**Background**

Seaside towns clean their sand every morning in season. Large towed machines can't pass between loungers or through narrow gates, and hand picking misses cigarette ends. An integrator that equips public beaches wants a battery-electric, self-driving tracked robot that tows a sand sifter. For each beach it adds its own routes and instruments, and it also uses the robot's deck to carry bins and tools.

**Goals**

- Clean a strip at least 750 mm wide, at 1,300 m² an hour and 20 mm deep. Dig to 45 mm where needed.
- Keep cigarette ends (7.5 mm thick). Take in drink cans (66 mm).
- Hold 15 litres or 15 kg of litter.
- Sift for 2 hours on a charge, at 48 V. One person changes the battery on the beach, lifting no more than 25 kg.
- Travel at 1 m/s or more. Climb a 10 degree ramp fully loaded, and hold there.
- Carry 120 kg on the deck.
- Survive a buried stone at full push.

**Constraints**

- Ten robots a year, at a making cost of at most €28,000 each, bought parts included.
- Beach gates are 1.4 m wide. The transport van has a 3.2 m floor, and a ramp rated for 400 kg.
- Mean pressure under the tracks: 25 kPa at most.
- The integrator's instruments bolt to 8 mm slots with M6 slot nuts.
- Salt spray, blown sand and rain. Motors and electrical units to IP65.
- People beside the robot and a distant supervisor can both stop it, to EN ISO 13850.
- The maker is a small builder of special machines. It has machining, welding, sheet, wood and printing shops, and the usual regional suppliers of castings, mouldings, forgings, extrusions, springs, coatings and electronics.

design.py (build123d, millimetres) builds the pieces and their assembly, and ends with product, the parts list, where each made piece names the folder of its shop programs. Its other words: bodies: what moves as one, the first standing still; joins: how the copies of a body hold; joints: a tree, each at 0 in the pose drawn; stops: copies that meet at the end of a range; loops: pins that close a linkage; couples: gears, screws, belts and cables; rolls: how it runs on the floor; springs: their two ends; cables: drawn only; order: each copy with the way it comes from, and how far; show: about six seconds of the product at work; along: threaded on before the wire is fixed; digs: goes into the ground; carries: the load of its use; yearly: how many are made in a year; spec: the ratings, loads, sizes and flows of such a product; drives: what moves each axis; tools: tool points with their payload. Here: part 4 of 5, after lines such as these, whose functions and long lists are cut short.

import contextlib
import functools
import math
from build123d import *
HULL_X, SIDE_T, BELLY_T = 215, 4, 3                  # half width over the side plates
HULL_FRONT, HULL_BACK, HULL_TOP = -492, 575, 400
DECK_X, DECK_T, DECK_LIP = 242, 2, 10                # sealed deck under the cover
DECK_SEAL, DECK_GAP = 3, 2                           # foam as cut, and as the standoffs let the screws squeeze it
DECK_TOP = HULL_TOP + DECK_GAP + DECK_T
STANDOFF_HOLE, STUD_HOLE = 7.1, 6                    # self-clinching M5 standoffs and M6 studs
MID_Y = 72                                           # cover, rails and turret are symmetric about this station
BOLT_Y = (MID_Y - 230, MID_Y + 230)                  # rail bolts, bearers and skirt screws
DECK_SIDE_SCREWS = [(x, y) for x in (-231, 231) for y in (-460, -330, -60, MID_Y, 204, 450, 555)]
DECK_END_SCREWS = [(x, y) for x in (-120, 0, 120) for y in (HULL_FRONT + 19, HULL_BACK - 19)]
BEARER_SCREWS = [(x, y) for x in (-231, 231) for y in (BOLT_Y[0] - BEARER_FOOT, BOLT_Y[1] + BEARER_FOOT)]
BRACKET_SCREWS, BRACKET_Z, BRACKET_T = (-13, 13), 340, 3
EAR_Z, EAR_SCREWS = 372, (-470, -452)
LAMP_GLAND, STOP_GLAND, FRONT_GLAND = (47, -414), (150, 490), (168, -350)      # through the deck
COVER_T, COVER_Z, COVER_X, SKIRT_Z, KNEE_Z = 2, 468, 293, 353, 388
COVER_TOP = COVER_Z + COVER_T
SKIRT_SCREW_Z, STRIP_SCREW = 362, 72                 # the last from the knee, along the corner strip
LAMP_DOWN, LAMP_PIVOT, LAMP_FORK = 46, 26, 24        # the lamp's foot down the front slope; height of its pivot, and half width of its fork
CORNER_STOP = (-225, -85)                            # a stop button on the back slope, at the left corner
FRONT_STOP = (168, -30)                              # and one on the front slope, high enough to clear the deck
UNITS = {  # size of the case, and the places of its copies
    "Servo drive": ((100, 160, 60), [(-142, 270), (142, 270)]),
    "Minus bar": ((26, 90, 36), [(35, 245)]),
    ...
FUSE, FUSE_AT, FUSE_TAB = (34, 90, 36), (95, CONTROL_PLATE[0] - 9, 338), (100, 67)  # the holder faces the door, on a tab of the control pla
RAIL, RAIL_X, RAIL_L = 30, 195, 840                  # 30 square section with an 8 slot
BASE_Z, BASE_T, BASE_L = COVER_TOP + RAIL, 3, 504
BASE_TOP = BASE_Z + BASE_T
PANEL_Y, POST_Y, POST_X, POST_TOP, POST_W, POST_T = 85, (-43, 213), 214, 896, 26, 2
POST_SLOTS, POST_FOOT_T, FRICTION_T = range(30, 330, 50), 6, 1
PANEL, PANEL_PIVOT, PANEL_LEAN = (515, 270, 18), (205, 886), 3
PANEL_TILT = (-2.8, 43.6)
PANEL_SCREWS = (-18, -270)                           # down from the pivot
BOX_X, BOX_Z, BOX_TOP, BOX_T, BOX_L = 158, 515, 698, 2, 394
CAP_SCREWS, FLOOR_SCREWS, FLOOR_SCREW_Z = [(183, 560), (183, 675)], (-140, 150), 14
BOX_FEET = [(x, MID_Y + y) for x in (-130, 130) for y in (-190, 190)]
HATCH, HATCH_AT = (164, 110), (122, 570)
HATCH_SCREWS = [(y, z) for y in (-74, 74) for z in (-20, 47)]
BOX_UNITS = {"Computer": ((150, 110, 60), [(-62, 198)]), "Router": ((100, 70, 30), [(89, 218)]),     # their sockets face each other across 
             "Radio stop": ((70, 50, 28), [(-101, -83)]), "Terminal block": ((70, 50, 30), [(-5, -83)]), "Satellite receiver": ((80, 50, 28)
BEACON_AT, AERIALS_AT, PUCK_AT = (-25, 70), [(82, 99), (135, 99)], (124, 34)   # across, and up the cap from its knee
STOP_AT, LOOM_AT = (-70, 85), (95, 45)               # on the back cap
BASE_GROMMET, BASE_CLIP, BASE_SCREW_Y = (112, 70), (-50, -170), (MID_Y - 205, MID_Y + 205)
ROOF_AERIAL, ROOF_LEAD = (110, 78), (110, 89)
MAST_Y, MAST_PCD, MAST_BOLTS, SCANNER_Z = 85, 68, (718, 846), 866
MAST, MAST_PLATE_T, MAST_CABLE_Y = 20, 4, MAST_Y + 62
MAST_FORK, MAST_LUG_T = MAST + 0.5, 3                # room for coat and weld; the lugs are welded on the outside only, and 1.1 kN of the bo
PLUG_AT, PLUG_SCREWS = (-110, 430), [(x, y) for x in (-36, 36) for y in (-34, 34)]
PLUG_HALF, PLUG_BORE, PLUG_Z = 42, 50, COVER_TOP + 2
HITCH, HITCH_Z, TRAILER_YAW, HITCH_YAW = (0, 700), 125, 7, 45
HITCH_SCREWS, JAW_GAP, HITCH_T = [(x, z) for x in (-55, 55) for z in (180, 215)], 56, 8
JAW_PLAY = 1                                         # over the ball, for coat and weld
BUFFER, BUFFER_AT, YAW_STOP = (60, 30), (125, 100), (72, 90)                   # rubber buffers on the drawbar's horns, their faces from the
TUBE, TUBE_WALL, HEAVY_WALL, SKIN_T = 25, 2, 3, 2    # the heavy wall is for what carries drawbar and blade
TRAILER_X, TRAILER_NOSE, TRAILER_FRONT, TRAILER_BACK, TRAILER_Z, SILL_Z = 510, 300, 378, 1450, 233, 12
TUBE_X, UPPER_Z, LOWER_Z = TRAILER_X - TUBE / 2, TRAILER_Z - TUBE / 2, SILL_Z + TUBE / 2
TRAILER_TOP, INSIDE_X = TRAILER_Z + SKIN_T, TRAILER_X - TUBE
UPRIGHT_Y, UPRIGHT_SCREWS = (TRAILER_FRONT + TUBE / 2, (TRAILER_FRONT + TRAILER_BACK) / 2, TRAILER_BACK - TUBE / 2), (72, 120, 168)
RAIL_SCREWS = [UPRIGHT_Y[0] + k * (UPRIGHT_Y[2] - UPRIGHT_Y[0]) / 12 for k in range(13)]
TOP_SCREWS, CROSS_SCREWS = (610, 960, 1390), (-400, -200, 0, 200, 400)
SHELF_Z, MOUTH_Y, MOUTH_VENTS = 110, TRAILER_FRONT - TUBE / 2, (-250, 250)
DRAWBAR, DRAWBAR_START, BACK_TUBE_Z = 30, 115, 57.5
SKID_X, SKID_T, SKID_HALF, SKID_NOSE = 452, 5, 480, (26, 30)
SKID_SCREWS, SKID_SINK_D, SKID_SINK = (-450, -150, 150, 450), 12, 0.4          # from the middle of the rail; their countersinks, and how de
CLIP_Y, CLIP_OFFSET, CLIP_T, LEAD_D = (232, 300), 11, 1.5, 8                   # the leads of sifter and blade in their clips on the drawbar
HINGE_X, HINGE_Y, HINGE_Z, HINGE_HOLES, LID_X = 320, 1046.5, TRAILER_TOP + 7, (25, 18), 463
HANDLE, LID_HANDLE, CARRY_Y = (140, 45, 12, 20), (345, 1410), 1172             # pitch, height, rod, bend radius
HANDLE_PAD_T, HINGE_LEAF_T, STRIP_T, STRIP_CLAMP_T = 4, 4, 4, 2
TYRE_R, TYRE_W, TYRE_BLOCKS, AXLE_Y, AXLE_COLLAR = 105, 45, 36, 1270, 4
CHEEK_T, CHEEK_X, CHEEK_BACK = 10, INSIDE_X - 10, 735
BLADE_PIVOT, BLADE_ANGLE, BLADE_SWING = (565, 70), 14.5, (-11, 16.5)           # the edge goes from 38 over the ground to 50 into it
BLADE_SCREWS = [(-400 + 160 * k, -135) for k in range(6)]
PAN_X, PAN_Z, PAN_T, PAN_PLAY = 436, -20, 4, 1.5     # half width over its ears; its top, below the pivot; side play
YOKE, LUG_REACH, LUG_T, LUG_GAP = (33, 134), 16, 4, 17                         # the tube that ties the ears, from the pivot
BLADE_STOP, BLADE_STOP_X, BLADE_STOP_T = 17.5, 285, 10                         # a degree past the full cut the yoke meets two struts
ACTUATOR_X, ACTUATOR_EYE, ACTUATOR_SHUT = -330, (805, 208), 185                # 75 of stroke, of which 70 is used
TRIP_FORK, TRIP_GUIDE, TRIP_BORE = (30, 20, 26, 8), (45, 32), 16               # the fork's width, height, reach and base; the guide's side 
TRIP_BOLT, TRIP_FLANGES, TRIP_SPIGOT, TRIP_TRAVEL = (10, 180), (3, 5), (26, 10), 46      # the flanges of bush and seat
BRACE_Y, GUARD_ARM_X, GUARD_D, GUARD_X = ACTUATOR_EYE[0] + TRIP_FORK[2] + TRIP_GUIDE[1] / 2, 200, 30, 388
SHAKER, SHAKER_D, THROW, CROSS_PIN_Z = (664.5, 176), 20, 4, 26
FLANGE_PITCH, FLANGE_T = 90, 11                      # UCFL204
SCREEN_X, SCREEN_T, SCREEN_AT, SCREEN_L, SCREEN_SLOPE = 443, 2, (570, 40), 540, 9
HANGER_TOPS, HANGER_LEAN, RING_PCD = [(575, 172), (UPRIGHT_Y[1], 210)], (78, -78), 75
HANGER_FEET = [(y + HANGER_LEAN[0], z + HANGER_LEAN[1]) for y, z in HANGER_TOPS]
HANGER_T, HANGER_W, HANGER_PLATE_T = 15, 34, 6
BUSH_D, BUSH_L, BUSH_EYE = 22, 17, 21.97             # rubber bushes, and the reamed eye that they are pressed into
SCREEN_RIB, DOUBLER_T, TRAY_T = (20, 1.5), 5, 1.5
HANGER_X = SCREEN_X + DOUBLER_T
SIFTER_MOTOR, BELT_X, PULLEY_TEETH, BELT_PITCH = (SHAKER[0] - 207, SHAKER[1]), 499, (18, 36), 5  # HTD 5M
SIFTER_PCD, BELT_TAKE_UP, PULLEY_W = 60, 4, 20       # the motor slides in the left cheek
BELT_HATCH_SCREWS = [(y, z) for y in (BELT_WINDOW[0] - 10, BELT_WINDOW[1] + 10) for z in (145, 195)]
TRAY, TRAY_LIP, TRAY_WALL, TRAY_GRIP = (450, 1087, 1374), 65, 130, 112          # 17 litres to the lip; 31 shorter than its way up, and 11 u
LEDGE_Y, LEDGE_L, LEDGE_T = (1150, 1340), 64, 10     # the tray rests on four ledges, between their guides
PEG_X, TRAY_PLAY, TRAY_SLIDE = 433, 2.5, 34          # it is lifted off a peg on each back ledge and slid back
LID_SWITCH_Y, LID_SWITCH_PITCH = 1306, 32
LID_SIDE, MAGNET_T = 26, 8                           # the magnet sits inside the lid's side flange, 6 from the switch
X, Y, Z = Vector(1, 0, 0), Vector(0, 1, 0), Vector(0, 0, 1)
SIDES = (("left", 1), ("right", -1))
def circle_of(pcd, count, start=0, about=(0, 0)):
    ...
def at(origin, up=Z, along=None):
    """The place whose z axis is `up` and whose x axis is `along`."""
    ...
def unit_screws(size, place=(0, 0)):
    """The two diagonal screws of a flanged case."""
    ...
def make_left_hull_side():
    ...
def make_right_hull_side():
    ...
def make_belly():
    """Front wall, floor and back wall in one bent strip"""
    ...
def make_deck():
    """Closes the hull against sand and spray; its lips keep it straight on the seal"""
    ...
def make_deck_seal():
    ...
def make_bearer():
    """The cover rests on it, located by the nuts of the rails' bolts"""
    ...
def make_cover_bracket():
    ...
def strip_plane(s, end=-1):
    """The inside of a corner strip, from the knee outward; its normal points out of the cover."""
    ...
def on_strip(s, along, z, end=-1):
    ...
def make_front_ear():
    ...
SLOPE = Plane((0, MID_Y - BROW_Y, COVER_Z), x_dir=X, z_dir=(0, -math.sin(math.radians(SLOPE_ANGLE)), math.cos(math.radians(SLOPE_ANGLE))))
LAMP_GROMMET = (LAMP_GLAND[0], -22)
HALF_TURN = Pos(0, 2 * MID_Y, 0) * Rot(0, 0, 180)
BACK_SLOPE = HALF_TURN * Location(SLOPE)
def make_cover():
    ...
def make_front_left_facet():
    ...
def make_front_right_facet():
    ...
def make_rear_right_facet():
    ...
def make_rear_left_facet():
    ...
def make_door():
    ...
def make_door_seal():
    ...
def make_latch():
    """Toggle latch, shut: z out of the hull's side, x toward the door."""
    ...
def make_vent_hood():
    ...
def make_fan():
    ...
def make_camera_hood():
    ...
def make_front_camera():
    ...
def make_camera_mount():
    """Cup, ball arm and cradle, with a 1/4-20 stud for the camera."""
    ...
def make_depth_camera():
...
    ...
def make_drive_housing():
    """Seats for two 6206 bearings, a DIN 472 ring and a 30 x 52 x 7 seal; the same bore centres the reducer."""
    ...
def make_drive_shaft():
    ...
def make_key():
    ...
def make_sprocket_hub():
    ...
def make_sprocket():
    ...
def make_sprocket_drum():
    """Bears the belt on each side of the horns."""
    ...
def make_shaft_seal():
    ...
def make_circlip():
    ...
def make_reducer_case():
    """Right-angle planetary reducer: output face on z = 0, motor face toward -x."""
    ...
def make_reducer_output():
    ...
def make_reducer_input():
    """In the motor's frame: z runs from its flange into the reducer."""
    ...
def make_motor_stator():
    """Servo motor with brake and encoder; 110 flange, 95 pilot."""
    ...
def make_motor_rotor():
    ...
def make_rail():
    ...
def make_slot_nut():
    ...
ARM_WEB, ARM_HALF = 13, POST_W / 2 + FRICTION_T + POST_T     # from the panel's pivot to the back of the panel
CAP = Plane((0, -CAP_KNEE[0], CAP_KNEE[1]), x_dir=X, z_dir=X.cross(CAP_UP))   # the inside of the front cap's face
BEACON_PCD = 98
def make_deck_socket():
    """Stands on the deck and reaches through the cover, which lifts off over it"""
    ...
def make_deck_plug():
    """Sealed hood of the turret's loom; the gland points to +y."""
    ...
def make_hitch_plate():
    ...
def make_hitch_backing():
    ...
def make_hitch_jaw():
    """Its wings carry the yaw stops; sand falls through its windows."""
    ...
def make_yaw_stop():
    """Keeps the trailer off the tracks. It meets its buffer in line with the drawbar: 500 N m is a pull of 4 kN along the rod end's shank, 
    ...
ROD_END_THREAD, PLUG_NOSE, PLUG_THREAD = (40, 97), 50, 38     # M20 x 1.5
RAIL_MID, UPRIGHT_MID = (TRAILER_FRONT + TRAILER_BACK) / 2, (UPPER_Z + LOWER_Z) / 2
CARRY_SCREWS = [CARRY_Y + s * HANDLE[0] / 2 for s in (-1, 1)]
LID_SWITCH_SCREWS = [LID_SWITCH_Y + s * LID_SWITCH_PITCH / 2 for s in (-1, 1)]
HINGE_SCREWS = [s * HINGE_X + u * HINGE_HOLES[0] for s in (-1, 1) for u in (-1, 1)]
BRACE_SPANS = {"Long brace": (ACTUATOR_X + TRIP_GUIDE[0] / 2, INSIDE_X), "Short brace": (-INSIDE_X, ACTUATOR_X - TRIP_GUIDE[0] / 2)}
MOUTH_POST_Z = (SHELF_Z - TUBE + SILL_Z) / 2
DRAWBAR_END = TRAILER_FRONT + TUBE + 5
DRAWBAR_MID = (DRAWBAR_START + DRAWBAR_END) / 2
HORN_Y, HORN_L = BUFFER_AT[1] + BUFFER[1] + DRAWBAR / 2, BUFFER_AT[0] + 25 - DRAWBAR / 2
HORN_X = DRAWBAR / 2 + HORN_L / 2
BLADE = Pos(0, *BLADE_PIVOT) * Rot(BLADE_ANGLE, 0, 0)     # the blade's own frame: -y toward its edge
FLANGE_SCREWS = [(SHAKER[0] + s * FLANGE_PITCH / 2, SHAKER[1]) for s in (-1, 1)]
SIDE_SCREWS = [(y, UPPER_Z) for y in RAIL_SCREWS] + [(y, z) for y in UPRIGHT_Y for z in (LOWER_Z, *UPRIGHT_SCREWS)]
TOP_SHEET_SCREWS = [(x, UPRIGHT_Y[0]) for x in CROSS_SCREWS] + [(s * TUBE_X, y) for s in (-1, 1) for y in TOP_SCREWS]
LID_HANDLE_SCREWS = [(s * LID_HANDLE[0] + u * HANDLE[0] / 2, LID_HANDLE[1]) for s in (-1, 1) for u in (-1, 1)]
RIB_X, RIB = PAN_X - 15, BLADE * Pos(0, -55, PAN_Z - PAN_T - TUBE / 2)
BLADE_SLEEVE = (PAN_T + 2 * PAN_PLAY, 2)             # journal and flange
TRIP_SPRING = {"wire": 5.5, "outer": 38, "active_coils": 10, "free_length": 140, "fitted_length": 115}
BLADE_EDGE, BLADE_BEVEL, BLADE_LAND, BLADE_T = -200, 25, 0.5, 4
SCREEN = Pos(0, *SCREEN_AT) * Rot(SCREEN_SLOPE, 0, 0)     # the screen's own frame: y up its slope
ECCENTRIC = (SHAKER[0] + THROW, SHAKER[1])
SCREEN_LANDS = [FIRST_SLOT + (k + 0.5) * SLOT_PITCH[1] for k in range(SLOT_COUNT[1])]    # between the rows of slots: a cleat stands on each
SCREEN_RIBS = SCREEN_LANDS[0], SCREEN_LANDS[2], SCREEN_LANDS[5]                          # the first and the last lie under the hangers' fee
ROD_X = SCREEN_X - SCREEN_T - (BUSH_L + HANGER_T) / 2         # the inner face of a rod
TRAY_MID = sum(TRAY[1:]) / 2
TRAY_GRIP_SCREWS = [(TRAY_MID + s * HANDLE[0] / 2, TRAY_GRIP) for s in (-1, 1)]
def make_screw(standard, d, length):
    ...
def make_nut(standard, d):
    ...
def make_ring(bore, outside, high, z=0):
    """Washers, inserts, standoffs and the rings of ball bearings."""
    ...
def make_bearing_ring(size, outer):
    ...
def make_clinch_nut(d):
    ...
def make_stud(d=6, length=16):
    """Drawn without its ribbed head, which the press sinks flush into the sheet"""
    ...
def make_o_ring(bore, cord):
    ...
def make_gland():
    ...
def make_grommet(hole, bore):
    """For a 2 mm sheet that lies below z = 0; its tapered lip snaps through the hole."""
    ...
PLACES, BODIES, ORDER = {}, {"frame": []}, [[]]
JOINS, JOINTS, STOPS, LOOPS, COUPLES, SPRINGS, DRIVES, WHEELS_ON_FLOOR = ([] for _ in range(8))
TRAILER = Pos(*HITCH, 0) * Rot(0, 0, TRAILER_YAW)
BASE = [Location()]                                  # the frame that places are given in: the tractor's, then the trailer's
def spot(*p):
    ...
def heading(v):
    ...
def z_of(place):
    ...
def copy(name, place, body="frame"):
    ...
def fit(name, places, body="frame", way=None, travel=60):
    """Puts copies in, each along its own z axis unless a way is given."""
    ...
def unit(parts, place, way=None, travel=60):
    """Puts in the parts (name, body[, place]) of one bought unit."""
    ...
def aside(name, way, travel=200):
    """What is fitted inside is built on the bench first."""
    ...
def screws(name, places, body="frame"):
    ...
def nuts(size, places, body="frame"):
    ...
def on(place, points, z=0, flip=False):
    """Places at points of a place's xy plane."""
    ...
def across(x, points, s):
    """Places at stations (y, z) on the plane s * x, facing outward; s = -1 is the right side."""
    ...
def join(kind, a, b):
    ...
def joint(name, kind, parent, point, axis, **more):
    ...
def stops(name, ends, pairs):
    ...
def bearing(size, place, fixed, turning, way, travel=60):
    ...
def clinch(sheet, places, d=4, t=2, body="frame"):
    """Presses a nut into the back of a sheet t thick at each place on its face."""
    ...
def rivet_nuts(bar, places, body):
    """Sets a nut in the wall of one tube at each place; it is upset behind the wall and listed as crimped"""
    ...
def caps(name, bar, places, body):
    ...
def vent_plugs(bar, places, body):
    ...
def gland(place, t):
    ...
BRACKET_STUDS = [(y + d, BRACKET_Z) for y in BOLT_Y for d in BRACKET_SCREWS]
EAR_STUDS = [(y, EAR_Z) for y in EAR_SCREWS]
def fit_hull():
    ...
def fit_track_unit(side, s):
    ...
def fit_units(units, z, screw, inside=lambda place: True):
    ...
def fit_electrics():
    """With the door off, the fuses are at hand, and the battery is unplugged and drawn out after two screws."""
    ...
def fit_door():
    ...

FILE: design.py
def fit_cover():
    """Six skirt screws and the turret's plug free the cover, which lifts off with the turret on it."""
    skirt = {s: across(COVER_X, [(y, SKIRT_SCREW_Z) for y in BOLT_Y], s) + [at(on_strip(s, STRIP_SCREW, EAR_Z), strip_plane(s).z_dir)] for _, s in SIDES}
    for side, s in SIDES:
        brackets = [("Cover bracket", at((s * HULL_X, y, 0), Z, X * s)) for y in BOLT_Y] + [("Front ear", at((0, 0, EAR_Z), Z * s, X * s))]
        for k, ((name, place), seat) in enumerate(zip(brackets, skirt[s])):
            with aside(f"{side} cover bracket {k + 1}", X * s, 60):
                clinch(fit(name, place), [seat], 6, BRACKET_T)
        nuts(6, across(HULL_X + BRACKET_T, BRACKET_STUDS + EAR_STUDS, s))
    fit("Deck seal", Pos(0, 0, HULL_TOP))
    with aside("deck", Z):
        fit("Deck", Pos(0, 0, DECK_TOP - DECK_T))
        for place in (LAMP_GLAND, STOP_GLAND, FRONT_GLAND):
            gland(Pos(*place, DECK_TOP), DECK_T)
        fit("Deck socket", Pos(*PLUG_AT, DECK_TOP))
        screws("Button screw M4x10", on(Pos(*PLUG_AT, DECK_TOP), PLUG_SCREWS, -DECK_T, True))
    screws("Button screw M5x8", on(Pos(0, 0, DECK_TOP), DECK_SIDE_SCREWS + DECK_END_SCREWS))
    fit("Bearer", [Pos(0, BOLT_Y[0], DECK_TOP), Pos(0, BOLT_Y[1], DECK_TOP) * Rot(0, 0, 180)])
    screws("Button screw M5x12", on(Pos(0, 0, DECK_TOP + BRACKET_T), BEARER_SCREWS))
    slope = Location(SLOPE)
    with aside("cover", Z):
        cover = fit("Cover", Location())
        for name, place, s in (("Front left", Location(), 1), ("Front right", Location(), -1), ("Rear right", HALF_TURN, -1), ("Rear left", HALF_TURN, 1)):
            join("weld", cover, fit(name + " facet", place, way=X * s + Z * 0.4))       # TIG, ground flush
        join("snap", fit("Grommet", on(slope, [LAMP_GROMMET], COVER_T), travel=20), cover)
        foot = slope * Pos(0, -LAMP_DOWN, COVER_T)
        fit("Lamp bracket", foot)
        screws("Button screw M8x16", foot * Pos(0, 0, 2))
        nuts(8, foot * Pos(0, 0, -COVER_T) * Rot(180, 0, 0))
        pivot = (foot * Pos(0, 0, LAMP_PIVOT)).position
        unit([("Work lamp", "frame"), ("Lamp lens", "frame")], Pos(pivot))      # lamp, mast and camera mount are aimed once and bolted tight; no joints are listed
        screws("Cap screw M6x55", at(pivot + X * LAMP_FORK, X))
        nuts(6, at(pivot - X * LAMP_FORK, -X))
        fit("Stop button", on(slope, [FRONT_STOP], COVER_T) + on(BACK_SLOPE, [CORNER_STOP], COVER_T))
        fit("Panel nut", on(slope, [FRONT_STOP], 0, True) + on(BACK_SLOPE, [CORNER_STOP], 0, True))
        fit("Rail", [Pos(x, MID_Y, COVER_TOP) for x in (-RAIL_X, RAIL_X)])
        bolts = [(x, y) for x in (-RAIL_X, RAIL_X) for y in BOLT_Y]
        fit("Cap screw M6x12", on(Pos(0, 0, COVER_TOP + 3), bolts), travel=45)
        nuts(6, on(Pos(0, 0, COVER_Z), bolts, 0, True))
    screws("Skirt screw M6x10", [seat * Pos(0, 0, COVER_T) for _, s in SIDES for seat in skirt[s]])
    fit("Deck plug", Pos(*PLUG_AT, PLUG_Z))
    screws("Cap screw M4x12", on(Pos(*PLUG_AT, PLUG_Z + 4), PLUG_SCREWS))


FRONT_CAP = Pos(0, MID_Y, 0) * Location(CAP) * Pos(0, 0, BOX_T)
BACK_CAP = Pos(0, MID_Y, 0) * Rot(0, 0, 180) * Location(CAP) * Pos(0, 0, BOX_T)


def panel_place(s, y=PANEL_Y):
    return at((s * PANEL_PIVOT[0], y, PANEL_PIVOT[1]), Z, X * s) * Rot(0, -PANEL_LEAN, 0)


def fit_turret():
    for y, way in zip(POST_Y + BASE_SCREW_Y, (-Y, Y) * 2):
        fit("Slot nut", [Pos(x, y, BASE_Z) for x in (-RAIL_X, RAIL_X)], way=way, travel=330)
    with aside("turret base", Z):
        fit("Base plate", Pos(0, MID_Y, BASE_Z))
        fit("Rubber mount", on(Pos(0, 0, BASE_TOP), BOX_FEET))
        nuts(6, on(Pos(0, 0, BASE_Z), BOX_FEET, 0, True))
        fit("Cable clip", Pos(*BASE_CLIP, BASE_TOP))
        screws("Button screw M5x12", Pos(*BASE_CLIP, BASE_TOP + CLIP_T))
        nuts(5, on(Pos(0, 0, BASE_Z), [BASE_CLIP], 0, True))
    screws("Button screw M6x10", [Pos(x, y, BASE_TOP) for x in (-RAIL_X, RAIL_X) for y in BASE_SCREW_Y])
    posts = {}
    for side, s in SIDES:
        for k, y in enumerate(POST_Y):
            place = at((s * RAIL_X, y, BASE_TOP), Z, X * s)
            with aside(f"{side} post {k + 1}", Z, 60):
                foot, posts[s] = fit("Post foot", place), fit("Panel post", place)
                join("weld", foot, posts[s])
        screws("Button screw M6x16", [Pos(s * RAIL_X, y, BASE_TOP + POST_FOOT_T) for y in POST_Y])
    skirt = [p for _, s in SIDES for p in across(BOX_X, [(MID_Y + y, BOX_Z + FLOOR_SCREW_Z) for y in FLOOR_SCREWS], s)]
    cheeks = [p for _, s in SIDES for p in across(BOX_X, [(MID_Y + end * y, z) for y, z in CAP_SCREWS for end in (-1, 1)], s)]
    with aside("box floor", Z):
        floor = fit("Box floor", Pos(0, MID_Y, BOX_Z))
        clinch(floor, [p * Pos(0, 0, -BOX_T) for p in skirt] + [Pos(*p, BOX_Z + BOX_T) for size, places in BOX_UNITS.values() for p in unit_screws(size, places[0])])
    screws("Button screw M6x8", on(Pos(0, 0, BOX_Z + BOX_T), BOX_FEET))
    join("snap", fit("Large grommet", Pos(*BASE_GROMMET, BOX_Z + BOX_T), travel=20), floor)
    fit_units(BOX_UNITS, BOX_Z + BOX_T, "Cap screw M4x8")
    with aside("box hood", Z, 420):
        hood = fit("Box hood", Pos(0, MID_Y, BOX_Z))
        hatch = at((-BOX_X, *HATCH_AT), -X, -Y)
        clinch(hood, cheeks + on(hatch, HATCH_SCREWS) + on(Pos(0, MAST_Y, BOX_TOP), circle_of(MAST_PCD, 4, 45)))
        fit("Box hatch", hatch)
        screws("Skirt screw M4x6", on(hatch, HATCH_SCREWS, BOX_T))
        join("snap", fit("Grommet", Pos(0, MAST_CABLE_Y, BOX_TOP), travel=20), hood)
        fit("Roof aerial", Pos(*ROOF_AERIAL, BOX_TOP))
        screws("Button screw M4x8", on(Pos(0, 0, BOX_TOP), [ROOF_AERIAL], -BOX_T, True))
        for name, place in (("mast foot", Pos(0, MAST_Y, BOX_TOP)), ("mast head", Pos(0, MAST_Y, SCANNER_Z) * Rot(0, 180, 0))):
            with aside(name, Z):
                plate = fit("Mast plate", place)
                join("weld", plate, fit("Mast lug", [place * at((0, s * MAST_FORK / 2, MAST_PLATE_T), Y * s, X * -s) for s in (-1, 1)], way=z_of(place)))
                if name == "mast head":
                    unit([("Top scanner", "frame"), ("Top scanner ring", "frame"), ("Top scanner window", "frame")], Pos(0, MAST_Y, SCANNER_Z))
                    screws("Cap screw M4x10", on(place, circle_of(MAST_PCD, 4, 45), MAST_PLATE_T))
            if name == "mast foot":
                screws("Cap screw M4x8", on(place, circle_of(MAST_PCD, 4, 45), MAST_PLATE_T))
                fit("Mast", Pos(0, MAST_Y, MAST_BOLTS[0]))
            z = MAST_BOLTS[name == "mast head"]
            screws("Hex screw M8x40", at((0, MAST_Y - MAST_FORK / 2 - MAST_LUG_T, z), -Y))
            nuts(8, at((0, MAST_Y + MAST_FORK / 2 + MAST_LUG_T, z), Y))
    screws("Button screw M4x6", skirt)
    with aside("box front", [Z * 3, Y * -200]):
        clinch(fit("Box front", Pos(0, MID_Y, 0)), on(FRONT_CAP, circle_of(BEACON_PCD, 3, 90, BEACON_AT)))
        unit([("Beacon base", "frame"), ("Beacon lens", "frame")], FRONT_CAP * Pos(*BEACON_AT))
        screws("Skirt screw M4x12", on(FRONT_CAP, circle_of(BEACON_PCD, 3, 90, BEACON_AT), 7))
        fit("Aerial", on(FRONT_CAP, AERIALS_AT))
        fit("Satellite aerial", on(FRONT_CAP, [PUCK_AT]))
        screws("Button screw M4x8", on(FRONT_CAP, AERIALS_AT + [PUCK_AT], -BOX_T, True))
    with aside("box back", Y, 60):
        fit("Box back", Pos(0, MID_Y, 0) * Rot(0, 0, 180))
        fit("Stop button", on(BACK_CAP, [STOP_AT]))
        fit("Panel nut", on(BACK_CAP, [STOP_AT], -BOX_T, True))
        gland(BACK_CAP * Pos(*LOOM_AT), BOX_T)
    screws("Button screw M4x6", [p * Pos(0, 0, BOX_T) for p in cheeks])
    for side, s in SIDES:
        panel, eyes = side + " panel", [Vector(s * PANEL_PIVOT[0], y, PANEL_PIVOT[1]) for y in POST_Y]
        fit("Post spacer", [at(p - Y * (POST_W / 2 - POST_T), Y) for p in eyes], way=Z)
        with aside(panel, X * s):
            unit([("Panel frame", panel), ("Panel laminate", panel)], panel_place(s) * Pos(ARM_WEB, 0, 0))
            arms = fit("Panel arm", [panel_place(s, y) for y in POST_Y], panel, X * -s)
            heads = screws("Button screw M5x10", [panel_place(s, y) * at((ARM_WEB - POST_T, 0, z), -X) for y in POST_Y for z in PANEL_SCREWS], panel)
        washers = fit("Friction washer", [at(p + Y * (u * POST_W / 2), Y * u) for p in eyes for u in (-1, 1)], way=Z)
        screws("Button screw M6x40", [at(p - Y * ARM_HALF, -Y) for p in eyes], panel)
        fit("Knob", [at(p + Y * ARM_HALF, Y) for p in eyes], panel, travel=20)
        joint(panel, "hinge", "frame", eyes[1], Y * -s, range=list(PANEL_TILT), holds_by=[washers[-1], arms[1]])     # 16 N m against 5.5 of wind and weight
        stops(panel, PANEL_TILT, [heads[-1:] + posts[s], arms[1:] + posts[s]])

LUG_X = [ACTUATOR_X + s * (LUG_GAP + LUG_T) / 2 for s in (-1, 1)]


def lengthwise(x, y, z, s):
    """A tube along y whose +y wall faces outward on side s."""
    return at((x, y, z), Z, Y * -s)


def fit_trailer_frame(body):
    back = UPRIGHT_Y[2]
    lower = fit("Lower rail", lengthwise(TUBE_X, RAIL_MID, LOWER_Z, 1), body)
    upper, cheeks, posts, fronts, backs, seats = [], [], [], [], [], {}
    for side, s in SIDES:                            # MIG, in a jig; every tube's end is welded shut, and nothing crosses the frame lower than the tray's floor
        with aside(side + " frame side", X * s, 80) if s < 0 else contextlib.nullcontext():
            rail = lower[0] if s > 0 else fit("Lower rail", lengthwise(-TUBE_X, RAIL_MID, LOWER_Z, s), body)[0]
            uprights = fit("Upright", [Location(Plane((s * TUBE_X, y, UPRIGHT_MID), x_dir=Z, z_dir=Y * s)) for y in UPRIGHT_Y], body, Z)
            axle_post = fit("Axle upright", Location(Plane((s * TUBE_X, AXLE_Y, UPRIGHT_MID), x_dir=Z, z_dir=X)), body, Z)
            join("weld", axle_post, fit("Stub axle", at((s * TRAILER_X, AXLE_Y, TYRE_R), X * s), body))
            upper += fit(f"{side.title()} upper rail", lengthwise(s * TUBE_X, RAIL_MID, UPPER_Z, s), body)
            join("weld", uprights + axle_post, [rail, upper[-1]])
            plate = fit("Hanger plate", Pos(s * (INSIDE_X - HANGER_PLATE_T / 2) - HANGER_PLATE_T / 2, *HANGER_TOPS[1]), body, X * -s)
            join("weld", plate, [uprights[1], upper[-1]] + fit("Hanger stud", at((s * INSIDE_X, *HANGER_TOPS[1]), X * -s), body))
            cheeks += fit(f"{side.title()} cheek", Pos(s * (CHEEK_X + CHEEK_T / 2) - CHEEK_T / 2, 0, 0), body, X * -s)
            studs = fit("Hanger stud", at((s * INSIDE_X, *HANGER_TOPS[0]), X * -s), body) + fit("Blade stud", at((s * INSIDE_X, *BLADE_PIVOT), X * -s), body)
            join("weld", cheeks[-1:], [rail, upper[-1]] + studs)
            if side == "left":
                join("weld", fit("Belt wall", Pos(0, CHEEK_BACK, 0), body, X), [rail, upper[-1]])
            ledges = fit("Tray ledge", [at((s * INSIDE_X, y, SILL_Z + TUBE), Z, X * s) for y in LEDGE_Y], body, X * -s)
            join("weld", [rail], ledges)
            posts += fit("Mouth post", Location(Plane((s * TUBE_X, MOUTH_Y, MOUTH_POST_Z), x_dir=Z, z_dir=X)), body, -Y)
            join("weld", posts[-1:], [rail, uprights[0]])
            caps("Tube cap", posts[-1:], Pos(s * TUBE_X, MOUTH_Y, SILL_Z) * Rot(180, 0, 0), body)
            caps("Tube cap", [rail], at((s * TUBE_X, TRAILER_BACK, LOWER_Z), Y), body)
            caps("Tube cap", upper[-1:], [at((s * TUBE_X, y, UPPER_Z), way) for y, way in ((TRAILER_FRONT, -Y), (TRAILER_BACK, Y))], body)
        if s > 0:
            low = fit("Cross tube", at((0, back, BACK_TUBE_Z), Y), body, -X)
        fronts, backs = fronts + uprights[:1], backs + uprights[2:]
        seats[rail] = across(TRAILER_X, [(y, LOWER_Z) for y in UPRIGHT_Y], s) + [at((s * TUBE_X, RAIL_MID + y, SILL_Z), -Z) for y in SKID_SCREWS]
        seats[upper[-1]] = across(TRAILER_X, [(y, UPPER_Z) for y in RAIL_SCREWS], s) + [Pos(s * TUBE_X, y, TRAILER_Z) for y in TOP_SCREWS]
        seats |= {post: across(TRAILER_X, [(y, z) for z in UPRIGHT_SCREWS], s) for post, y in zip(uprights, UPRIGHT_Y)}
    join("weld", low, backs)
    seats[upper[1]] += [at((-INSIDE_X, y, UPPER_Z), X) for y in LID_SWITCH_SCREWS]
    mouth = fit("Mouth bar", Pos(0, MOUTH_Y, SHELF_Z - TUBE / 2), body, -Y, 130)
    join("weld", mouth, posts + fronts)
    caps("Heavy cap", mouth, [at((s * TRAILER_X, MOUTH_Y, SHELF_Z - TUBE / 2), X * s) for _, s in SIDES], body)
    join("weld", fit("Shelf", Location(), body, Z, 140), mouth + cheeks)
    drawbar = fit("Drawbar", lengthwise(0, DRAWBAR_MID, HITCH_Z, -1), body)
    king_post = fit("King post", Location(Plane((0, UPRIGHT_Y[0], (SHELF_Z + DRAWBAR + TRAILER_Z - TUBE) / 2), x_dir=Z, z_dir=X)), body, Z)
    join("weld", drawbar, mouth + king_post + fit("Drawbar plug", at((0, DRAWBAR_START, HITCH_Z), Y), body, -Y))
    caps("Drawbar cap", drawbar, at((0, DRAWBAR_END, HITCH_Z), Y), body)
    for _, s in SIDES:
        horn = fit("Drawbar horn", at((s * HORN_X, HORN_Y, HITCH_Z), Y, X * s), body, X * s)
        join("weld", drawbar, horn)
        caps("Drawbar cap", horn, at((s * (HORN_X + HORN_L / 2), HORN_Y, HITCH_Z), X * s), body)
    seats[drawbar[0]] = [Pos(0, y, SHELF_Z + DRAWBAR) for y in CLIP_Y]
    high = fit("Brace", Pos(0, UPRIGHT_Y[0], UPPER_Z), body) + fit("Cross tube", at((0, back, UPPER_Z), Y), body, Z)
    high += fit("Hinge tube", Pos(0, HINGE_Y - HINGE_HOLES[1], UPPER_Z), body)
    with aside("shaft guard", Z, 100):
        guard = fit("Shaft guard", at((0, *SHAKER), X), body)
        arms = [fit("Guard arm", Pos(s * GUARD_ARM_X, 0, 0), body, X * s, 200)[0] for _, s in SIDES]
        rear = fit("Long brace", Pos(sum(BRACE_SPANS["Long brace"]) / 2, BRACE_Y, UPPER_Z), body, Y)
        join("weld", arms, guard + rear)
        guide = fit("Trip guide", at((ACTUATOR_X, BRACE_Y, ACTUATOR_EYE[1]), Y), body, -X)
        rear += fit("Short brace", Pos(sum(BRACE_SPANS["Short brace"]) / 2, BRACE_Y, UPPER_Z), body, -X)
        join("weld", guide, rear)
    join("weld", high, upper)
    for bar, rail in zip(rear, upper):
        join("weld", [bar], [rail])
    join("weld", high[:1], king_post + fit("Blade stop", [Pos(s * BLADE_STOP_X, 0, 0) for _, s in SIDES], body, Y, 30))
    seats[high[0]] = [Pos(x, UPRIGHT_Y[0], TRAILER_Z) for x in CROSS_SCREWS]
    seats[high[2]] = [Pos(x, HINGE_Y - HINGE_HOLES[1], TRAILER_Z) for x in HINGE_SCREWS]
    seats |= {bar: [at((x, TRAILER_BACK, z), Y) for x in CROSS_SCREWS] for bar, z in ((low[0], BACK_TUBE_Z), (high[1], UPPER_Z))}
    for bar, places in seats.items():                # after the powder coat
        rivet_nuts(bar, places, body)
    vent_plugs(mouth, [at((x, MOUTH_Y - TUBE / 2, SHELF_Z - TUBE / 2), -Y) for x in MOUTH_VENTS], body)
    for bar, span in zip(rear, BRACE_SPANS.values()):
        vent_plugs([bar], at((sum(span) / 2, BRACE_Y + TUBE / 2, UPPER_Z), Y), body)


def rubber_bush(link, place, body, other):
    """Presses a bush into the eye of a link; its inner sleeve is clamped to the other body."""
    join("press", link, unit([("Rubber bush outer", body), ("Rubber bush inner", other)], place, travel=20)[:1])


def fit_shaker_rod(side, s):
    """From its eccentric to the bolt at the foot of a rear hanger."""
    link, foot, seat = side + " shaker rod", HANGER_FEET[1], at((s * ROD_X, *ECCENTRIC), X * -s)
    big_end = at((s * ROD_X, *ECCENTRIC), X * -s, Vector(0, foot[0] - ECCENTRIC[0], foot[1] - ECCENTRIC[1]))
    with aside(link, Z, 160):
        plate = fit("Shaker rod", big_end * Pos(0, 0, -HANGER_T), link)
        rubber_bush(plate, at((s * (SCREEN_X - SCREEN_T), *foot), X * -s), link, "screen")
        with aside(link + " bearing", X * -s, 60):
            ring = fit("Rod ring", big_end, link)
            outer, inner = bearing("6007", big_end, link, "shaker", X * s)
            eccentric = fit("Eccentric", seat, "shaker")
        join("press", ring, outer)
        join("press", eccentric, inner)
        screws("Cap screw M5x25", on(big_end, circle_of(RING_PCD, 4, 45), -HANGER_T, True), link)
    bush_end = at((s * (SCREEN_X - SCREEN_T - BUSH_L), *foot), X * -s)
    fit("Axle washer", bush_end, "screen")           # catches the rod if the rubber tears
    screws("Button screw M8x55", bush_end * Pos(0, 0, 2), "screen")
    joint(link, "hinge", "screen", (s * ROD_X, *foot), X)
    LOOPS.append({"between": [link, "shaker"], "at": spot(s * ROD_X, *ECCENTRIC), "axis": heading(X)})
    return eccentric


def fit_screen(body):
    """Four parallel hangers swing the whole screen up and back at 43 degrees, 6.3 each way. At 750 rpm that is 4 g, and litter hops to the tray at about 0.25 m/s;
    a can that lies squarely across waits behind a cleat until more litter turns it or pushes it on.
    It takes 8.5 l/s of dry sand: 0.5 m/s at a cut of 20, 0.2 m/s at 50. The bed then starts 50 deep and is through within 200, with 7 kg on the screen."""
    screen, lean, eccentrics = "screen", Vector(0, *HANGER_LEAN), {}
    joint("shaker", "hinge", body, (0, *SHAKER), X)
    with aside(screen, [Z * -60, Y * 22, Z * -190]):
        pan = fit("Screen", SCREEN, screen)
        ribs = fit("Screen rib", [SCREEN * Pos(0, y, -SCREEN_RIB[0] / 2) for y in SCREEN_RIBS], screen, -Z)
        join("weld", pan, ribs + fit("Screen cleat", [SCREEN * Pos(0, y, SCREEN_T) for y in SCREEN_LANDS], screen))      # TIG stitches
        for _, s in SIDES:
            for end, rib in (("Front", ribs[0]), ("Rear", ribs[2])):
                join("weld", fit(end + " doubler", SCREEN * Pos(s * (SCREEN_X + DOUBLER_T / 2), 0, 0), screen, X * s), pan + [rib])
        for side, s in SIDES:
            for end, top, foot in zip(("front", "rear"), HANGER_TOPS, HANGER_FEET):
                hanger = f"{side} {end} hanger"
                with aside(hanger, X * s, 30):
                    link = fit("Hanger", at((s * (HANGER_X + (BUSH_L - HANGER_T) / 2), *top), X * s, lean), hanger)
                    rubber_bush(link, at((s * HANGER_X, *top), X * s), hanger, body)
                    rubber_bush(link, at((s * HANGER_X, *foot), X * s), hanger, screen)
                joint(hanger, "hinge", body, (s * HANGER_X, *top), X)
                if (side, end) == ("left", "rear"):
                    joint(screen, "hinge", hanger, (s * HANGER_X, *foot), X)
                else:
                    LOOPS.append({"between": [screen, hanger], "at": spot(s * HANGER_X, *foot), "axis": heading(X)})
            screws("Button screw M8x35", across(HANGER_X + BUSH_L, HANGER_FEET[:1], s), screen)
            nuts(8, at((s * (SCREEN_X - SCREEN_T), *HANGER_FEET[0]), X * -s), screen)
            eccentrics[s] = fit_shaker_rod(side, s)
            nuts(8, across(HANGER_X + BUSH_L, HANGER_FEET[1:], s), screen)
    screws("Button screw M8x30", [at((s * HANGER_X, *top), X * -s) for _, s in SIDES for top in HANGER_TOPS], body)
    return eccentrics


def fit_shaker(body, eccentrics):
    shaker, rotor = "shaker", "shaker motor"
    shaft = fit("Shaker shaft", at((0, *SHAKER), X), shaker, travel=2 * TRAILER_X)
    for _, s in SIDES:
        join("press", fit("Spring pin", at((s * (ROD_X - CROSS_PIN_Z), ECCENTRIC[0] - 20, ECCENTRIC[1]), Y), shaker, travel=45), shaft + eccentrics[s])
    face = at((CHEEK_X, *SIFTER_MOTOR), X)
    motor = unit([("Sifter motor", body), ("Sifter rotor", rotor)], face, [X * -45, Z * 120])
    screws("Button screw M6x20", on(face, circle_of(SIFTER_PCD, 4, 45), CHEEK_T), body)
    wheel, pinion = fit("Shaker pulley", at((BELT_X, *SHAKER), X), shaker), fit("Motor pulley", at((BELT_X, *SIFTER_MOTOR), X, -Y), rotor)
    fit("Set screw M6x12", at((BELT_X, SHAKER[0] - SHAKER_D / 2 - 12, SHAKER[1]), -Y), shaker, travel=40)
    fit("Set screw M4x6", at((BELT_X, SIFTER_MOTOR[0] + 11, SIFTER_MOTOR[1]), Y), rotor, travel=20)
    belt = copy("Shaker belt", Pos(BELT_X, 0, 0), body)
    ORDER[-1].append({"put": [belt], "in_place": "wound"})       # endless: slipped over the pulleys with the motor slid back
    joint(rotor, "hinge", body, (BELT_X, *SIFTER_MOTOR), X)
    COUPLES.append({"follows": rotor, "drive": shaker, "between": pinion + wheel, "belt": belt})
    DRIVES.append({"joint": shaker, "by": motor, "rated": 3, "peak": 4.5, "speed": 4500, "brake": False})     # 1.6 N m at 13 A, 2.4 at 20 A, x 2 x 0.95; 750 rpm


ROD_EYE = (0, YOKE[0] + TUBE / 2 + LUG_REACH, YOKE[1])


def actuator_travel(swing):
    length = lambda turn: math.dist(tuple((BLADE * Rot(turn, 0, 0) * Pos(*ROD_EYE)).position)[1:], ACTUATOR_EYE)
    return length(swing) - length(0)


def fit_trip(body):
    """The actuator's back eye hangs on a sprung bolt. The spring is held in a clamp while its nut goes on."""
    trip, (eye_y, z), long = "blade trip", ACTUATOR_EYE, TRIP_SPRING["fitted_length"]
    along, face = lambda y, way=Y: at((ACTUATOR_X, y, z), way), BRACE_Y + TRIP_GUIDE[1] / 2
    first, last = face + TRIP_FLANGES[0], face + TRIP_FLANGES[0] + long
    join("press", fit("Trip bush", along(face), body, [Y * (TRIP_GUIDE[1] + 2), Z * 60]), ["Trip guide-1"])
    with aside("trip spring", [Y * (TRIP_SPIGOT[1] + 2), Z * 60]):
        spring = fit("Trip spring", along(first), body)
        fit("Trip seat", along(last), trip, travel=70)
    fork = fit("Trip fork", along(eye_y), trip, Z)
    fit("Trip bolt", along(eye_y + TRIP_FORK[2] - TRIP_FORK[3], -Y) * Rot(0, 0, 90), trip, [Y * -(TRIP_BOLT[1] + 2), Z * 60])
    fit("Lock nut M10", along(last + TRIP_FLANGES[1]), trip, [Y * 17.5, Z * -40])
    travel = -actuator_travel(BLADE_STOP)            # from the edge at the surface; from a cut it is less
    joint(trip, "slide", body, (ACTUATOR_X, BRACE_Y, z), Y, range=[travel, 0], after={"blade lift": 0})
    stops(trip, (travel, 0), [("Blade yoke-1", "Blade stop-1"), fork + ["Trip guide-1"]])
    SPRINGS.append({"copy": spring[0], "from": [body, spot(ACTUATOR_X, first, z)], "to": [trip, spot(ACTUATOR_X, last, z)]})
    return trip


def fit_blade(body):
    """A self-locking actuator sets the depth and lifts the blade for turns and travel. On a stone the blade gives against the trip spring until
    its yoke lies on the stops, which take the blow: the actuator sees 1,850 N at most, and can lift the blade out."""
    with aside("blade", [Y * -42, Z * -260]):
        pan = fit("Blade pan", BLADE, "blade")
        rib = fit("Blade rib", RIB, "blade", -Z)
        caps("Heavy cap", rib, [RIB * at((s * RIB_X, 0, 0), X * s) for _, s in SIDES], "blade")
        yoke = fit("Blade yoke", BLADE * Pos(0, *YOKE), "blade")
        join("weld", pan, rib + yoke)
        join("weld", yoke, fit("Yoke lug", [BLADE * Pos(x, *ROD_EYE[1:]) * Rot(0, 0, 180) for x in LUG_X], "blade", Y, 20))
        vent_plugs(rib, RIB * at((0, TUBE / 2, 0), Y), "blade")
        edge = fit("Blade", BLADE * Pos(0, 0, PAN_Z), "blade")
        bolts = screws("Button screw M6x16", on(BLADE, BLADE_SCREWS, PAN_Z + BLADE_T), "blade") + nuts(6, on(BLADE, BLADE_SCREWS, PAN_Z - PAN_T, True), "blade")
    for _, s in SIDES:
        pivot, way_in = at((s * (PAN_X + PAN_PLAY), *BLADE_PIVOT), X * -s), [X * (-80 * s), (Y + Z) * 57, Z * 130]
        fit("Blade sleeve", pivot, body, way_in)
        fit("Button screw M8x25", pivot * Pos(0, 0, sum(BLADE_SLEEVE)), body, way_in)
    trip, case, piston = fit_trip(body), "blade actuator", "blade lift"
    back, front = Vector(ACTUATOR_X, *ACTUATOR_EYE), (BLADE * Pos(ACTUATOR_X, *ROD_EYE[1:])).position
    way = (front - back).normalized()
    parts = unit([("Actuator case", case), ("Actuator rod", piston, at(front, -way))], at(back, way), Z)
    for eye, holder, half, screw in ((back, trip, TRIP_FORK[0] / 2, "Cap screw M8x45"), (front, "blade", LUG_GAP / 2 + LUG_T, "Cap screw M8x35")):
        screws(screw, at(eye + X * half, X), holder)
        nuts(8, at(eye - X * half, -X), holder)
    joint("blade", "hinge", body, (0, *BLADE_PIVOT), X, range=[BLADE_SWING[0], BLADE_STOP])
    stops("blade", (BLADE_STOP,), [yoke + ["Blade stop-1"]])
    joint(case, "hinge", trip, back, X)
    joint(piston, "slide", case, front, way, range=[actuator_travel(swing) for swing in BLADE_SWING], after={trip: 0})
    LOOPS.append({"between": [piston, "blade"], "at": spot(*front), "axis": heading(X)})
    DRIVES.append({"joint": piston, "by": parts, "rated": 2000, "peak": 2500, "speed": 8, "brake": True})
    return pan + rib + edge + bolts + [name for name in BODIES["blade"] if name.startswith(("Heavy cap", "Vent plug"))]


LID_OPEN = 174


def fit_trailer_skin(body):
    skin = TRAILER_X + SKIN_T
    for _, s in SIDES:
        fit("Skid", at((s * TUBE_X, RAIL_MID, SILL_Z), Z, X * s), body, -Z)
    screws("Sunk screw M5x16", [at((s * TUBE_X, RAIL_MID + y, SILL_Z - SKID_T + SKID_SINK), -Z) for _, s in SIDES for y in SKID_SCREWS], body)
    screws("Cap screw M5x10", [Pos(s * PEG_X, LEDGE_Y[1], SILL_Z + TUBE) for _, s in SIDES], body)       # their heads are the tray's pegs
    switch = at((-INSIDE_X, LID_SWITCH_Y, UPPER_Z), X)
    fit("Lid switch", switch, body, travel=20)
    screws("Button screw M5x16", on(switch, [(y - LID_SWITCH_Y, 0) for y in LID_SWITCH_SCREWS], 6), body)
    with aside("litter tray", [Z * 6, Y * TRAY_SLIDE, Z * 220]):
        tray = fit("Litter tray", Pos(0, 0, SILL_Z + TUBE), body)
        fit("Handle", [at((s * TRAY[0], TRAY_MID, SILL_Z + TUBE + TRAY_GRIP), X * -s) for _, s in SIDES], body)
        screws("Button screw M6x10", [p for _, s in SIDES for p in across(TRAY[0] + TRAY_T, [(y, SILL_Z + TUBE + z) for y, z in TRAY_GRIP_SCREWS], s)], body)
    join("rests", tray, [f"Tray ledge-{k}" for k in (1, 2, 3, 4)])
    top = fit("Top sheet", Pos(0, 0, TRAILER_Z), body)
    screws("Button screw M5x12", on(Pos(0, 0, TRAILER_TOP), TOP_SHEET_SCREWS), body)
    for side, s in SIDES:
        grip = at((s * TUBE_X, CARRY_Y, TRAILER_TOP), Z, Y)
        fit("Handle pad", grip, body)
        fit("Handle", grip * Pos(0, 0, HANDLE_PAD_T), body)
        fit("Cap screw M6x16", [at((s * TUBE_X, y, TRAILER_Z - TUBE_WALL), -Z) for y in CARRY_SCREWS], body, travel=45)
        with aside(side + " side sheet", X * s, 130):
            sheet = fit(f"{side.title()} side sheet", Pos(s * (TRAILER_X + SKIN_T / 2) - SKIN_T / 2, 0, 0), body)
            if side == "left":
                clinch(sheet, across(skin, BELT_HATCH_SCREWS, s), body=body)
                fit("Belt hatch", Pos(skin, 0, 0), body, X)
                screws("Button screw M4x6", across(skin + SKIN_T, BELT_HATCH_SCREWS, s), body)
        screws("Button screw M5x12", across(skin, SIDE_SCREWS, s), body)
        wheel = side + " trailer wheel"
        for k in range(2):
            place = at((s * (TRAILER_X + AXLE_COLLAR + k * (TYRE_W + 1)), AXLE_Y, TYRE_R), X * s)
            tyre = unit([("Trailer tyre", wheel), ("Trailer rim", wheel), ("Wheel sleeve", body)], place, travel=110)[0]
        fit("Axle washer", place * Pos(0, 0, TYRE_W + 1), body)
        screws("Button screw M8x16", place * Pos(0, 0, TYRE_W + 3), body)
        joint(wheel, "hinge", body, (s * skin, AXLE_Y, TYRE_R), X)
        WHEELS_ON_FLOOR.append([wheel, tyre])
    back = TRAILER_BACK + SKIN_T
    fit("Back sheet", Pos(0, TRAILER_BACK, 0), body, Y)
    screws("Button screw M5x12", [at((x, back, UPPER_Z), Y) for x in CROSS_SCREWS], body)
    fit("Smoothing strip", Pos(0, back, 0), body, Y)
    fit("Strip clamp", Pos(0, back + STRIP_T, 0), body, Y)
    screws("Button screw M5x16", [at((x, back + STRIP_T + STRIP_CLAMP_T, BACK_TUBE_Z), Y) for x in CROSS_SCREWS], body)
    with aside("lid", Z):
        lid, studs = fit("Lid", Pos(0, 0, TRAILER_Z), "lid"), [at((-LID_X, y, UPPER_Z), X) for y in LID_SWITCH_SCREWS]
        join("press", fit("Magnet stud", studs, "lid", -X, 20), lid)
        fit("Lid magnet", at((SKIN_T - LID_X, LID_SWITCH_Y, UPPER_Z), X), "lid", travel=20)
        nuts(4, [p * Pos(0, 0, SKIN_T + MAGNET_T) for p in studs], "lid")
        handles = fit("Handle", [Pos(s * LID_HANDLE[0], LID_HANDLE[1], TRAILER_TOP) for s in (-1, 1)], "lid")
        screws("Button screw M6x10", on(Pos(0, 0, TRAILER_Z), LID_HANDLE_SCREWS, 0, True), "lid")
        for s in (-1, 1):
            hinge = unit([("Hinge base", body), ("Hinge flap", "lid")], Pos(s * HINGE_X, HINGE_Y, HINGE_Z))
        flap = [(x, HINGE_Y + HINGE_HOLES[1]) for x in HINGE_SCREWS]
        screws("Button screw M5x16", on(Pos(0, 0, TRAILER_TOP + HINGE_LEAF_T), flap), "lid")
        nuts(5, on(Pos(0, 0, TRAILER_Z), flap, 0, True), "lid")
    screws("Button screw M5x16", [Pos(x, HINGE_Y - HINGE_HOLES[1], TRAILER_TOP + HINGE_LEAF_T) for x in HINGE_SCREWS], body)
    joint("lid", "hinge", body, (0, HINGE_Y, HINGE_Z), X, range=[0, LID_OPEN], holds_by=hinge)
    stops("lid", (LID_OPEN,), [handles[:1] + top])


def fit_trailer():
    BASE[0], body, z = TRAILER, "hitch", HITCH_Z
    with aside("trailer", Y, 150):
        fit_trailer_frame(body)
        clips = [Pos(0, y, SHELF_Z + DRAWBAR) * Rot(0, 0, turn) for y, turn in zip(CLIP_Y, (-90, 90))]
        fit("Cable clip", clips, body)
        screws("Button screw M5x12", [p * Pos(0, 0, CLIP_T) for p in clips], body)
        buffers = fit("Yaw buffer", [at((s * BUFFER_AT[0], HORN_Y - DRAWBAR / 2, z), -Y) for _, s in SIDES], body)
        screws("Cap screw M10x40", [at((s * BUFFER_AT[0], HORN_Y + DRAWBAR / 2, z), Y) for _, s in SIDES], body)
        for _, s in SIDES:
            unit([("Flange housing", body), ("Flange insert", "shaker")], at((s * CHEEK_X, *SHAKER), X * -s), Z, 100)
            feet = [p * Rot(180, 0, 0) for p in across(CHEEK_X - FLANGE_T, FLANGE_SCREWS, s)]
            fit("Washer M10", feet, body, travel=20)
            screws("Cap screw M10x25", [p * Pos(0, 0, 2) for p in feet], body)
        eccentrics = fit_screen(body)
        digs = fit_blade(body)
        fit_shaker(body, eccentrics)
        with aside("rod end", -Y):
            unit([("Rod end", body), ("Rod end ball", "frame")], Pos(0, 0, z))
            fit("Thin nut M20", at((0, DRAWBAR_START - PLUG_NOSE, z), -Y), body, Y)
        fit_trailer_skin(body)
    BASE[0] = Location()
    screws("Hex screw M16x100", Pos(*HITCH, z + JAW_GAP / 2 + JAW_PLAY + HITCH_T))
    nuts(16, at((*HITCH, z - JAW_GAP / 2 - HITCH_T), -Z))
    turn = [-HITCH_YAW - TRAILER_YAW, HITCH_YAW - TRAILER_YAW]
    joint(body, "ball", "frame", (*HITCH, z), Z, range={"tilt": [-20, 20], "lean": [-20, 20], "turn": turn}, holds_by="load")
    stops(body + ".turn", turn, [(buffer, f"Yaw stop-{k}") for k, buffer in enumerate(buffers, 1)])
    return digs


fit_hull()
for unit_side in SIDES:
    fit_track_unit(*unit_side)
fit_electrics()
fit_door()
fit_cover()
fit_turret()
DIGS = fit_trailer()


def copies(name, piece):
    return [place * piece for place in PLACES[name]]


if __name__ == "__main__":
    assembly = Compound(children=[
        *copies("Belly", make_belly()),  # Belly
        *copies("Short standoff", make_ring(5, STANDOFF_HOLE, BELLY_T + DECK_GAP)),  # Short standoff
        *copies("Clinch nut M5", make_clinch_nut(5)),  # Clinch nut M5
        *copies("Left hull side", make_left_hull_side()),  # Left hull side
        *copies("Deck standoff", make_ring(5, STANDOFF_HOLE, SIDE_T + DECK_GAP)),  # Deck standoff
        *copies("Stud", make_stud()),  # Stud
        *copies("Right hull side", make_right_hull_side()),  # Right hull side
        *copies("Battery tray", make_battery_tray()),  # Battery tray
        *copies("Clinch nut M6", make_clinch_nut(6)),  # Clinch nut M6
        *copies("Hitch plate", make_hitch_plate()),  # Hitch plate
        *copies("Hitch jaw", make_hitch_jaw()),  # Hitch jaw
        *copies("Yaw stop", make_yaw_stop()),  # Yaw stop
        *copies("Hitch backing", make_hitch_backing()),  # Hitch backing
        *copies("Washer M10", make_ring(10.5, 20, 2)),  # Washer M10
        *copies("Cap screw M10x25", make_screw("ISO4762", 10, 25)),  # Cap screw M10x25
        *copies("Track frame", make_track_frame()),  # Track frame
        *copies("Pivot pin", make_pivot_pin()),  # Pivot pin
        *copies("Idler stud", make_idler_stud()),  # Idler stud
        *copies("Stop pin", make_stop_pin()),  # Stop pin
        *copies("Tie pin", make_tie_pin()),  # Tie pin
        *copies("Roller axle", make_roller_axle()),  # Roller axle
        *copies("Cap screw M8x12", make_screw("ISO4762", 8, 12)),  # Cap screw M8x12
        *copies("Reducer case", make_reducer_case()),  # Reducer case
        *copies("Reducer output", make_reducer_output()),  # Reducer output
        *copies("Reducer input", make_reducer_input()),  # Reducer input
        *copies("Motor stator", make_motor_stator()),  # Motor stator
        *copies("Motor rotor", make_motor_rotor()),  # Motor rotor
        *copies("Cap screw M8x25", make_screw("ISO4762", 8, 25)),  # Cap screw M8x25
        *copies("Drive housing", make_drive_housing()),  # Drive housing
        *copies("Shaft seal", make_shaft_seal()),  # Shaft seal
        *copies("Bearing 6206 outer", make_bearing_ring("6206", True)),  # Bearing 6206 outer
        *copies("Bearing 6206 inner", make_bearing_ring("6206", False)),  # Bearing 6206 inner
        *copies("Drive shaft", make_drive_shaft()),  # Drive shaft
        *copies("Circlip", make_circlip()),  # Circlip
        *copies("Housing O-ring", make_o_ring(82, 2.5)),  # Housing O-ring
        *copies("Key", make_key()),  # Key
        *copies("Cap screw M8x16", make_screw("ISO4762", 8, 16)),  # Cap screw M8x16
        *copies("Button screw M8x30", make_screw("ISO7380", 8, 30)),  # Button screw M8x30
        *copies("Sprocket hub", make_sprocket_hub()),  # Sprocket hub
        *copies("Sprocket", make_sprocket()),  # Sprocket
        *copies("Sprocket drum", make_sprocket_drum()),  # Sprocket drum
        *copies("Cap screw M6x80", make_screw("ISO4762", 6, 80)),  # Cap screw M6x80
        *copies("Lock nut M6", make_nut("ISO10511", 6)),  # Lock nut M6
        *copies("Wheel cap", make_wheel_cap()),  # Wheel cap
        *copies("Button screw M8x20", make_screw("ISO7380", 8, 20)),  # Button screw M8x20
        *copies("Stop sleeve", make_stop_sleeve()),  # Stop sleeve
        *copies("Suspension arm", make_suspension_arm()),  # Suspension arm
        *copies("Arm bush", make_arm_bush()),  # Arm bush
        *copies("Pivot O-ring", make_o_ring(20, 2)),  # Pivot O-ring
        *copies("Wheel hub", make_wheel_hub()),  # Wheel hub
        *copies("Cap screw M6x20", make_screw("ISO4762", 6, 20)),  # Cap screw M6x20
        *copies("Bearing 6204 outer", make_bearing_ring("6204", True)),  # Bearing 6204 outer
        *copies("Bearing 6204 inner", make_bearing_ring("6204", False)),  # Bearing 6204 inner
        *copies("Wheel axle", make_wheel_axle()),  # Wheel axle
        *copies("Road wheel", make_road_wheel()),  # Road wheel
        *copies("Shock body", make_shock_body()),  # Shock body
        *copies("Shock rod", make_shock_rod()),  # Shock rod
        *copies("Suspension spring", make_suspension_spring()),  # Suspension spring
        *copies("Shock bush", make_shock_bush()),  # Shock bush
        *copies("Cap screw M8x45", make_screw("ISO4762", 8, 45)),  # Cap screw M8x45
        *copies("Lock nut M8", make_nut("ISO10511", 8)),  # Lock nut M8
        *copies("Idler carrier", make_idler_carrier()),  # Idler carrier
        *copies("Tension block", make_tension_block()),  # Tension block
        *copies("Hex screw M10x120", make_screw("ISO4017", 10, 120)),  # Hex screw M10x120
        *copies("Nut M10", make_nut("ISO4032", 10)),  # Nut M10
        *copies("Carrier roller", make_carrier_roller()),  # Carrier roller
        *copies("Roller spacer", make_roller_spacer()),  # Roller spacer
        *copies("Bearing 6201 outer", make_bearing_ring("6201", True)),  # Bearing 6201 outer
        *copies("Bearing 6201 inner", make_bearing_ring("6201", False)),  # Bearing 6201 inner
        *copies("Large washer M6", make_ring(6.4, 18, 1.6)),  # Large washer M6
        *copies("Button screw M6x12", make_screw("ISO7380", 6, 12)),  # Button screw M6x12
        *copies("Track", make_track()),  # Track
        *copies("Pin sleeve", make_pin_sleeve()),  # Pin sleeve
        *copies("Outer beam", make_outer_beam()),  # Outer beam
        *copies("Button screw M6x16", make_screw("ISO7380", 6, 16)),  # Button screw M6x16
        *copies("Guard pad", make_guard_pad()),  # Guard pad
        *copies("Track guard", make_track_guard()),  # Track guard
        *copies("Button screw M5x16", make_screw("ISO7380", 5, 16)),  # Button screw M5x16
        *copies("Battery pad", make_battery_pad()),  # Battery pad
        *copies("Battery", make_battery()),  # Battery
        *copies("Battery strap", make_battery_strap()),  # Battery strap
        *copies("Cap screw M6x10", make_screw("ISO4762", 6, 10)),  # Cap screw M6x10
        *copies("Power plate", make_power_plate()),  # Power plate
        *copies("Clinch nut M4", make_clinch_nut(4)),  # Clinch nut M4
        *copies("Servo drive", make_unit(UNITS["Servo drive"][0], 9)),  # Servo drive
        *copies("Cap screw M4x8", make_screw("ISO4762", 4, 8)),  # Cap screw M4x8
        *copies("Main fuse", make_unit(FUSE, 0)),  # Main fuse
        *copies("Minus bar", make_unit(UNITS["Minus bar"][0], 0)),  # Minus bar
        *copies("Contactor", make_unit(UNITS["Contactor"][0], 0)),  # Contactor
        *copies("Sifter converter", make_unit(UNITS["Sifter converter"][0], 9)),  # Sifter converter
        *copies("Sifter drive", make_unit(UNITS["Sifter drive"][0], 9)),  # Sifter drive
        *copies("Washer M5", make_ring(5.3, 10, 1)),  # Washer M5
        *copies("Button screw M5x10", make_screw("ISO7380", 5, 10)),  # Button screw M5x10
        *copies("Control plate", make_control_plate()),  # Control plate
        *copies("Controller", make_controller()),  # Controller
        *copies("Logic converter", make_unit(UNITS["Logic converter"][0], 9)),  # Logic converter
        *copies("Solar charger", make_unit(UNITS["Solar charger"][0], 9)),  # Solar charger
        *copies("Safety relay", make_unit(UNITS["Safety relay"][0], 0)),  # Safety relay
        *copies("Sensor hub", make_unit(UNITS["Sensor hub"][0], 0)),  # Sensor hub
        *copies("Isolator", make_isolator()),  # Isolator
        *copies("Panel nut", make_panel_nut()),  # Panel nut
        *copies("Charge socket", make_panel_socket()),  # Charge socket
        *copies("Trailer socket", make_panel_socket()),  # Trailer socket
        *copies("Blade socket", make_panel_socket()),  # Blade socket
        *copies("Door seal", make_door_seal()),  # Door seal
        *copies("Door", make_door()),  # Door
        *copies("Vent hood", make_vent_hood()),  # Vent hood
        *copies("Fan", make_fan()),  # Fan
        *copies("Button screw M4x35", make_screw("ISO7380", 4, 35)),  # Button screw M4x35
        *copies("Lock nut M4", make_nut("ISO10511", 4)),  # Lock nut M4

        *copies("Grommet", make_grommet(12, 5)),  # Grommet
        *copies("Camera hood", make_camera_hood()),  # Camera hood
        *copies("Button screw M4x8", make_screw("ISO7380", 4, 8)),  # Button screw M4x8
        *copies("Front camera", make_front_camera()),  # Front camera
        *copies("Camera mount", make_camera_mount()),  # Camera mount
        *copies("Depth camera", make_depth_camera()),  # Depth camera
        *copies("Left scanner arm", make_left_scanner_arm()),  # Left scanner arm
        *copies("Insert M4", make_ring(4, 5, 8, -8)),  # Insert M4
        *copies("Front scanner", make_front_scanner()),  # Front scanner
        *copies("Front scanner window", make_front_scanner_window()),  # Front scanner window
        *copies("Button screw M3x20", make_screw("ISO7380", 3, 20)),  # Button screw M3x20
        *copies("Right scanner arm", make_right_scanner_arm()),  # Right scanner arm
        *copies("Button screw M5x8", make_screw("ISO7380", 5, 8)),  # Button screw M5x8
        *copies("Latch", make_latch()),  # Latch
        *copies("Button screw M4x6", make_screw("ISO7380", 4, 6)),  # Button screw M4x6
        *copies("Cover bracket", make_cover_bracket()),  # Cover bracket
        *copies("Front ear", make_front_ear()),  # Front ear
        *copies("Deck seal", make_deck_seal()),  # Deck seal
        *copies("Deck", make_deck()),  # Deck
        *copies("Cable gland", make_gland()),  # Cable gland
        *copies("Gland nut", make_nut("ISO4035", 16)),  # Gland nut
        *copies("Deck socket", make_deck_socket()),  # Deck socket
        *copies("Button screw M4x10", make_screw("ISO7380", 4, 10)),  # Button screw M4x10
        *copies("Bearer", make_bearer()),  # Bearer
        *copies("Button screw M5x12", make_screw("ISO7380", 5, 12)),  # Button screw M5x12
        *copies("Cover", make_cover()),  # Cover
        *copies("Front left facet", make_front_left_facet()),  # Front left facet
        *copies("Front right facet", make_front_right_facet()),  # Front right facet
        *copies("Rear right facet", make_rear_right_facet()),  # Rear right facet
        *copies("Rear left facet", make_rear_left_facet()),  # Rear left facet
        *copies("Lamp bracket", make_lamp_bracket()),  # Lamp bracket
        *copies("Button screw M8x16", make_screw("ISO7380", 8, 16)),  # Button screw M8x16
        *copies("Work lamp", make_work_lamp()),  # Work lamp
        *copies("Lamp lens", make_lamp_lens()),  # Lamp lens
        *copies("Cap screw M6x55", make_screw("ISO4762", 6, 55)),  # Cap screw M6x55
        *copies("Stop button", make_stop_button()),  # Stop button
        *copies("Rail", make_rail()),  # Rail
        *copies("Cap screw M6x12", make_screw("ISO4762", 6, 12)),  # Cap screw M6x12
        *copies("Skirt screw M6x10", make_screw("ISO7380", 6, 10)),  # Skirt screw M6x10
        *copies("Deck plug", make_deck_plug()),  # Deck plug
        *copies("Cap screw M4x12", make_screw("ISO4762", 4, 12)),  # Cap screw M4x12
        *copies("Slot nut", make_slot_nut()),  # Slot nut
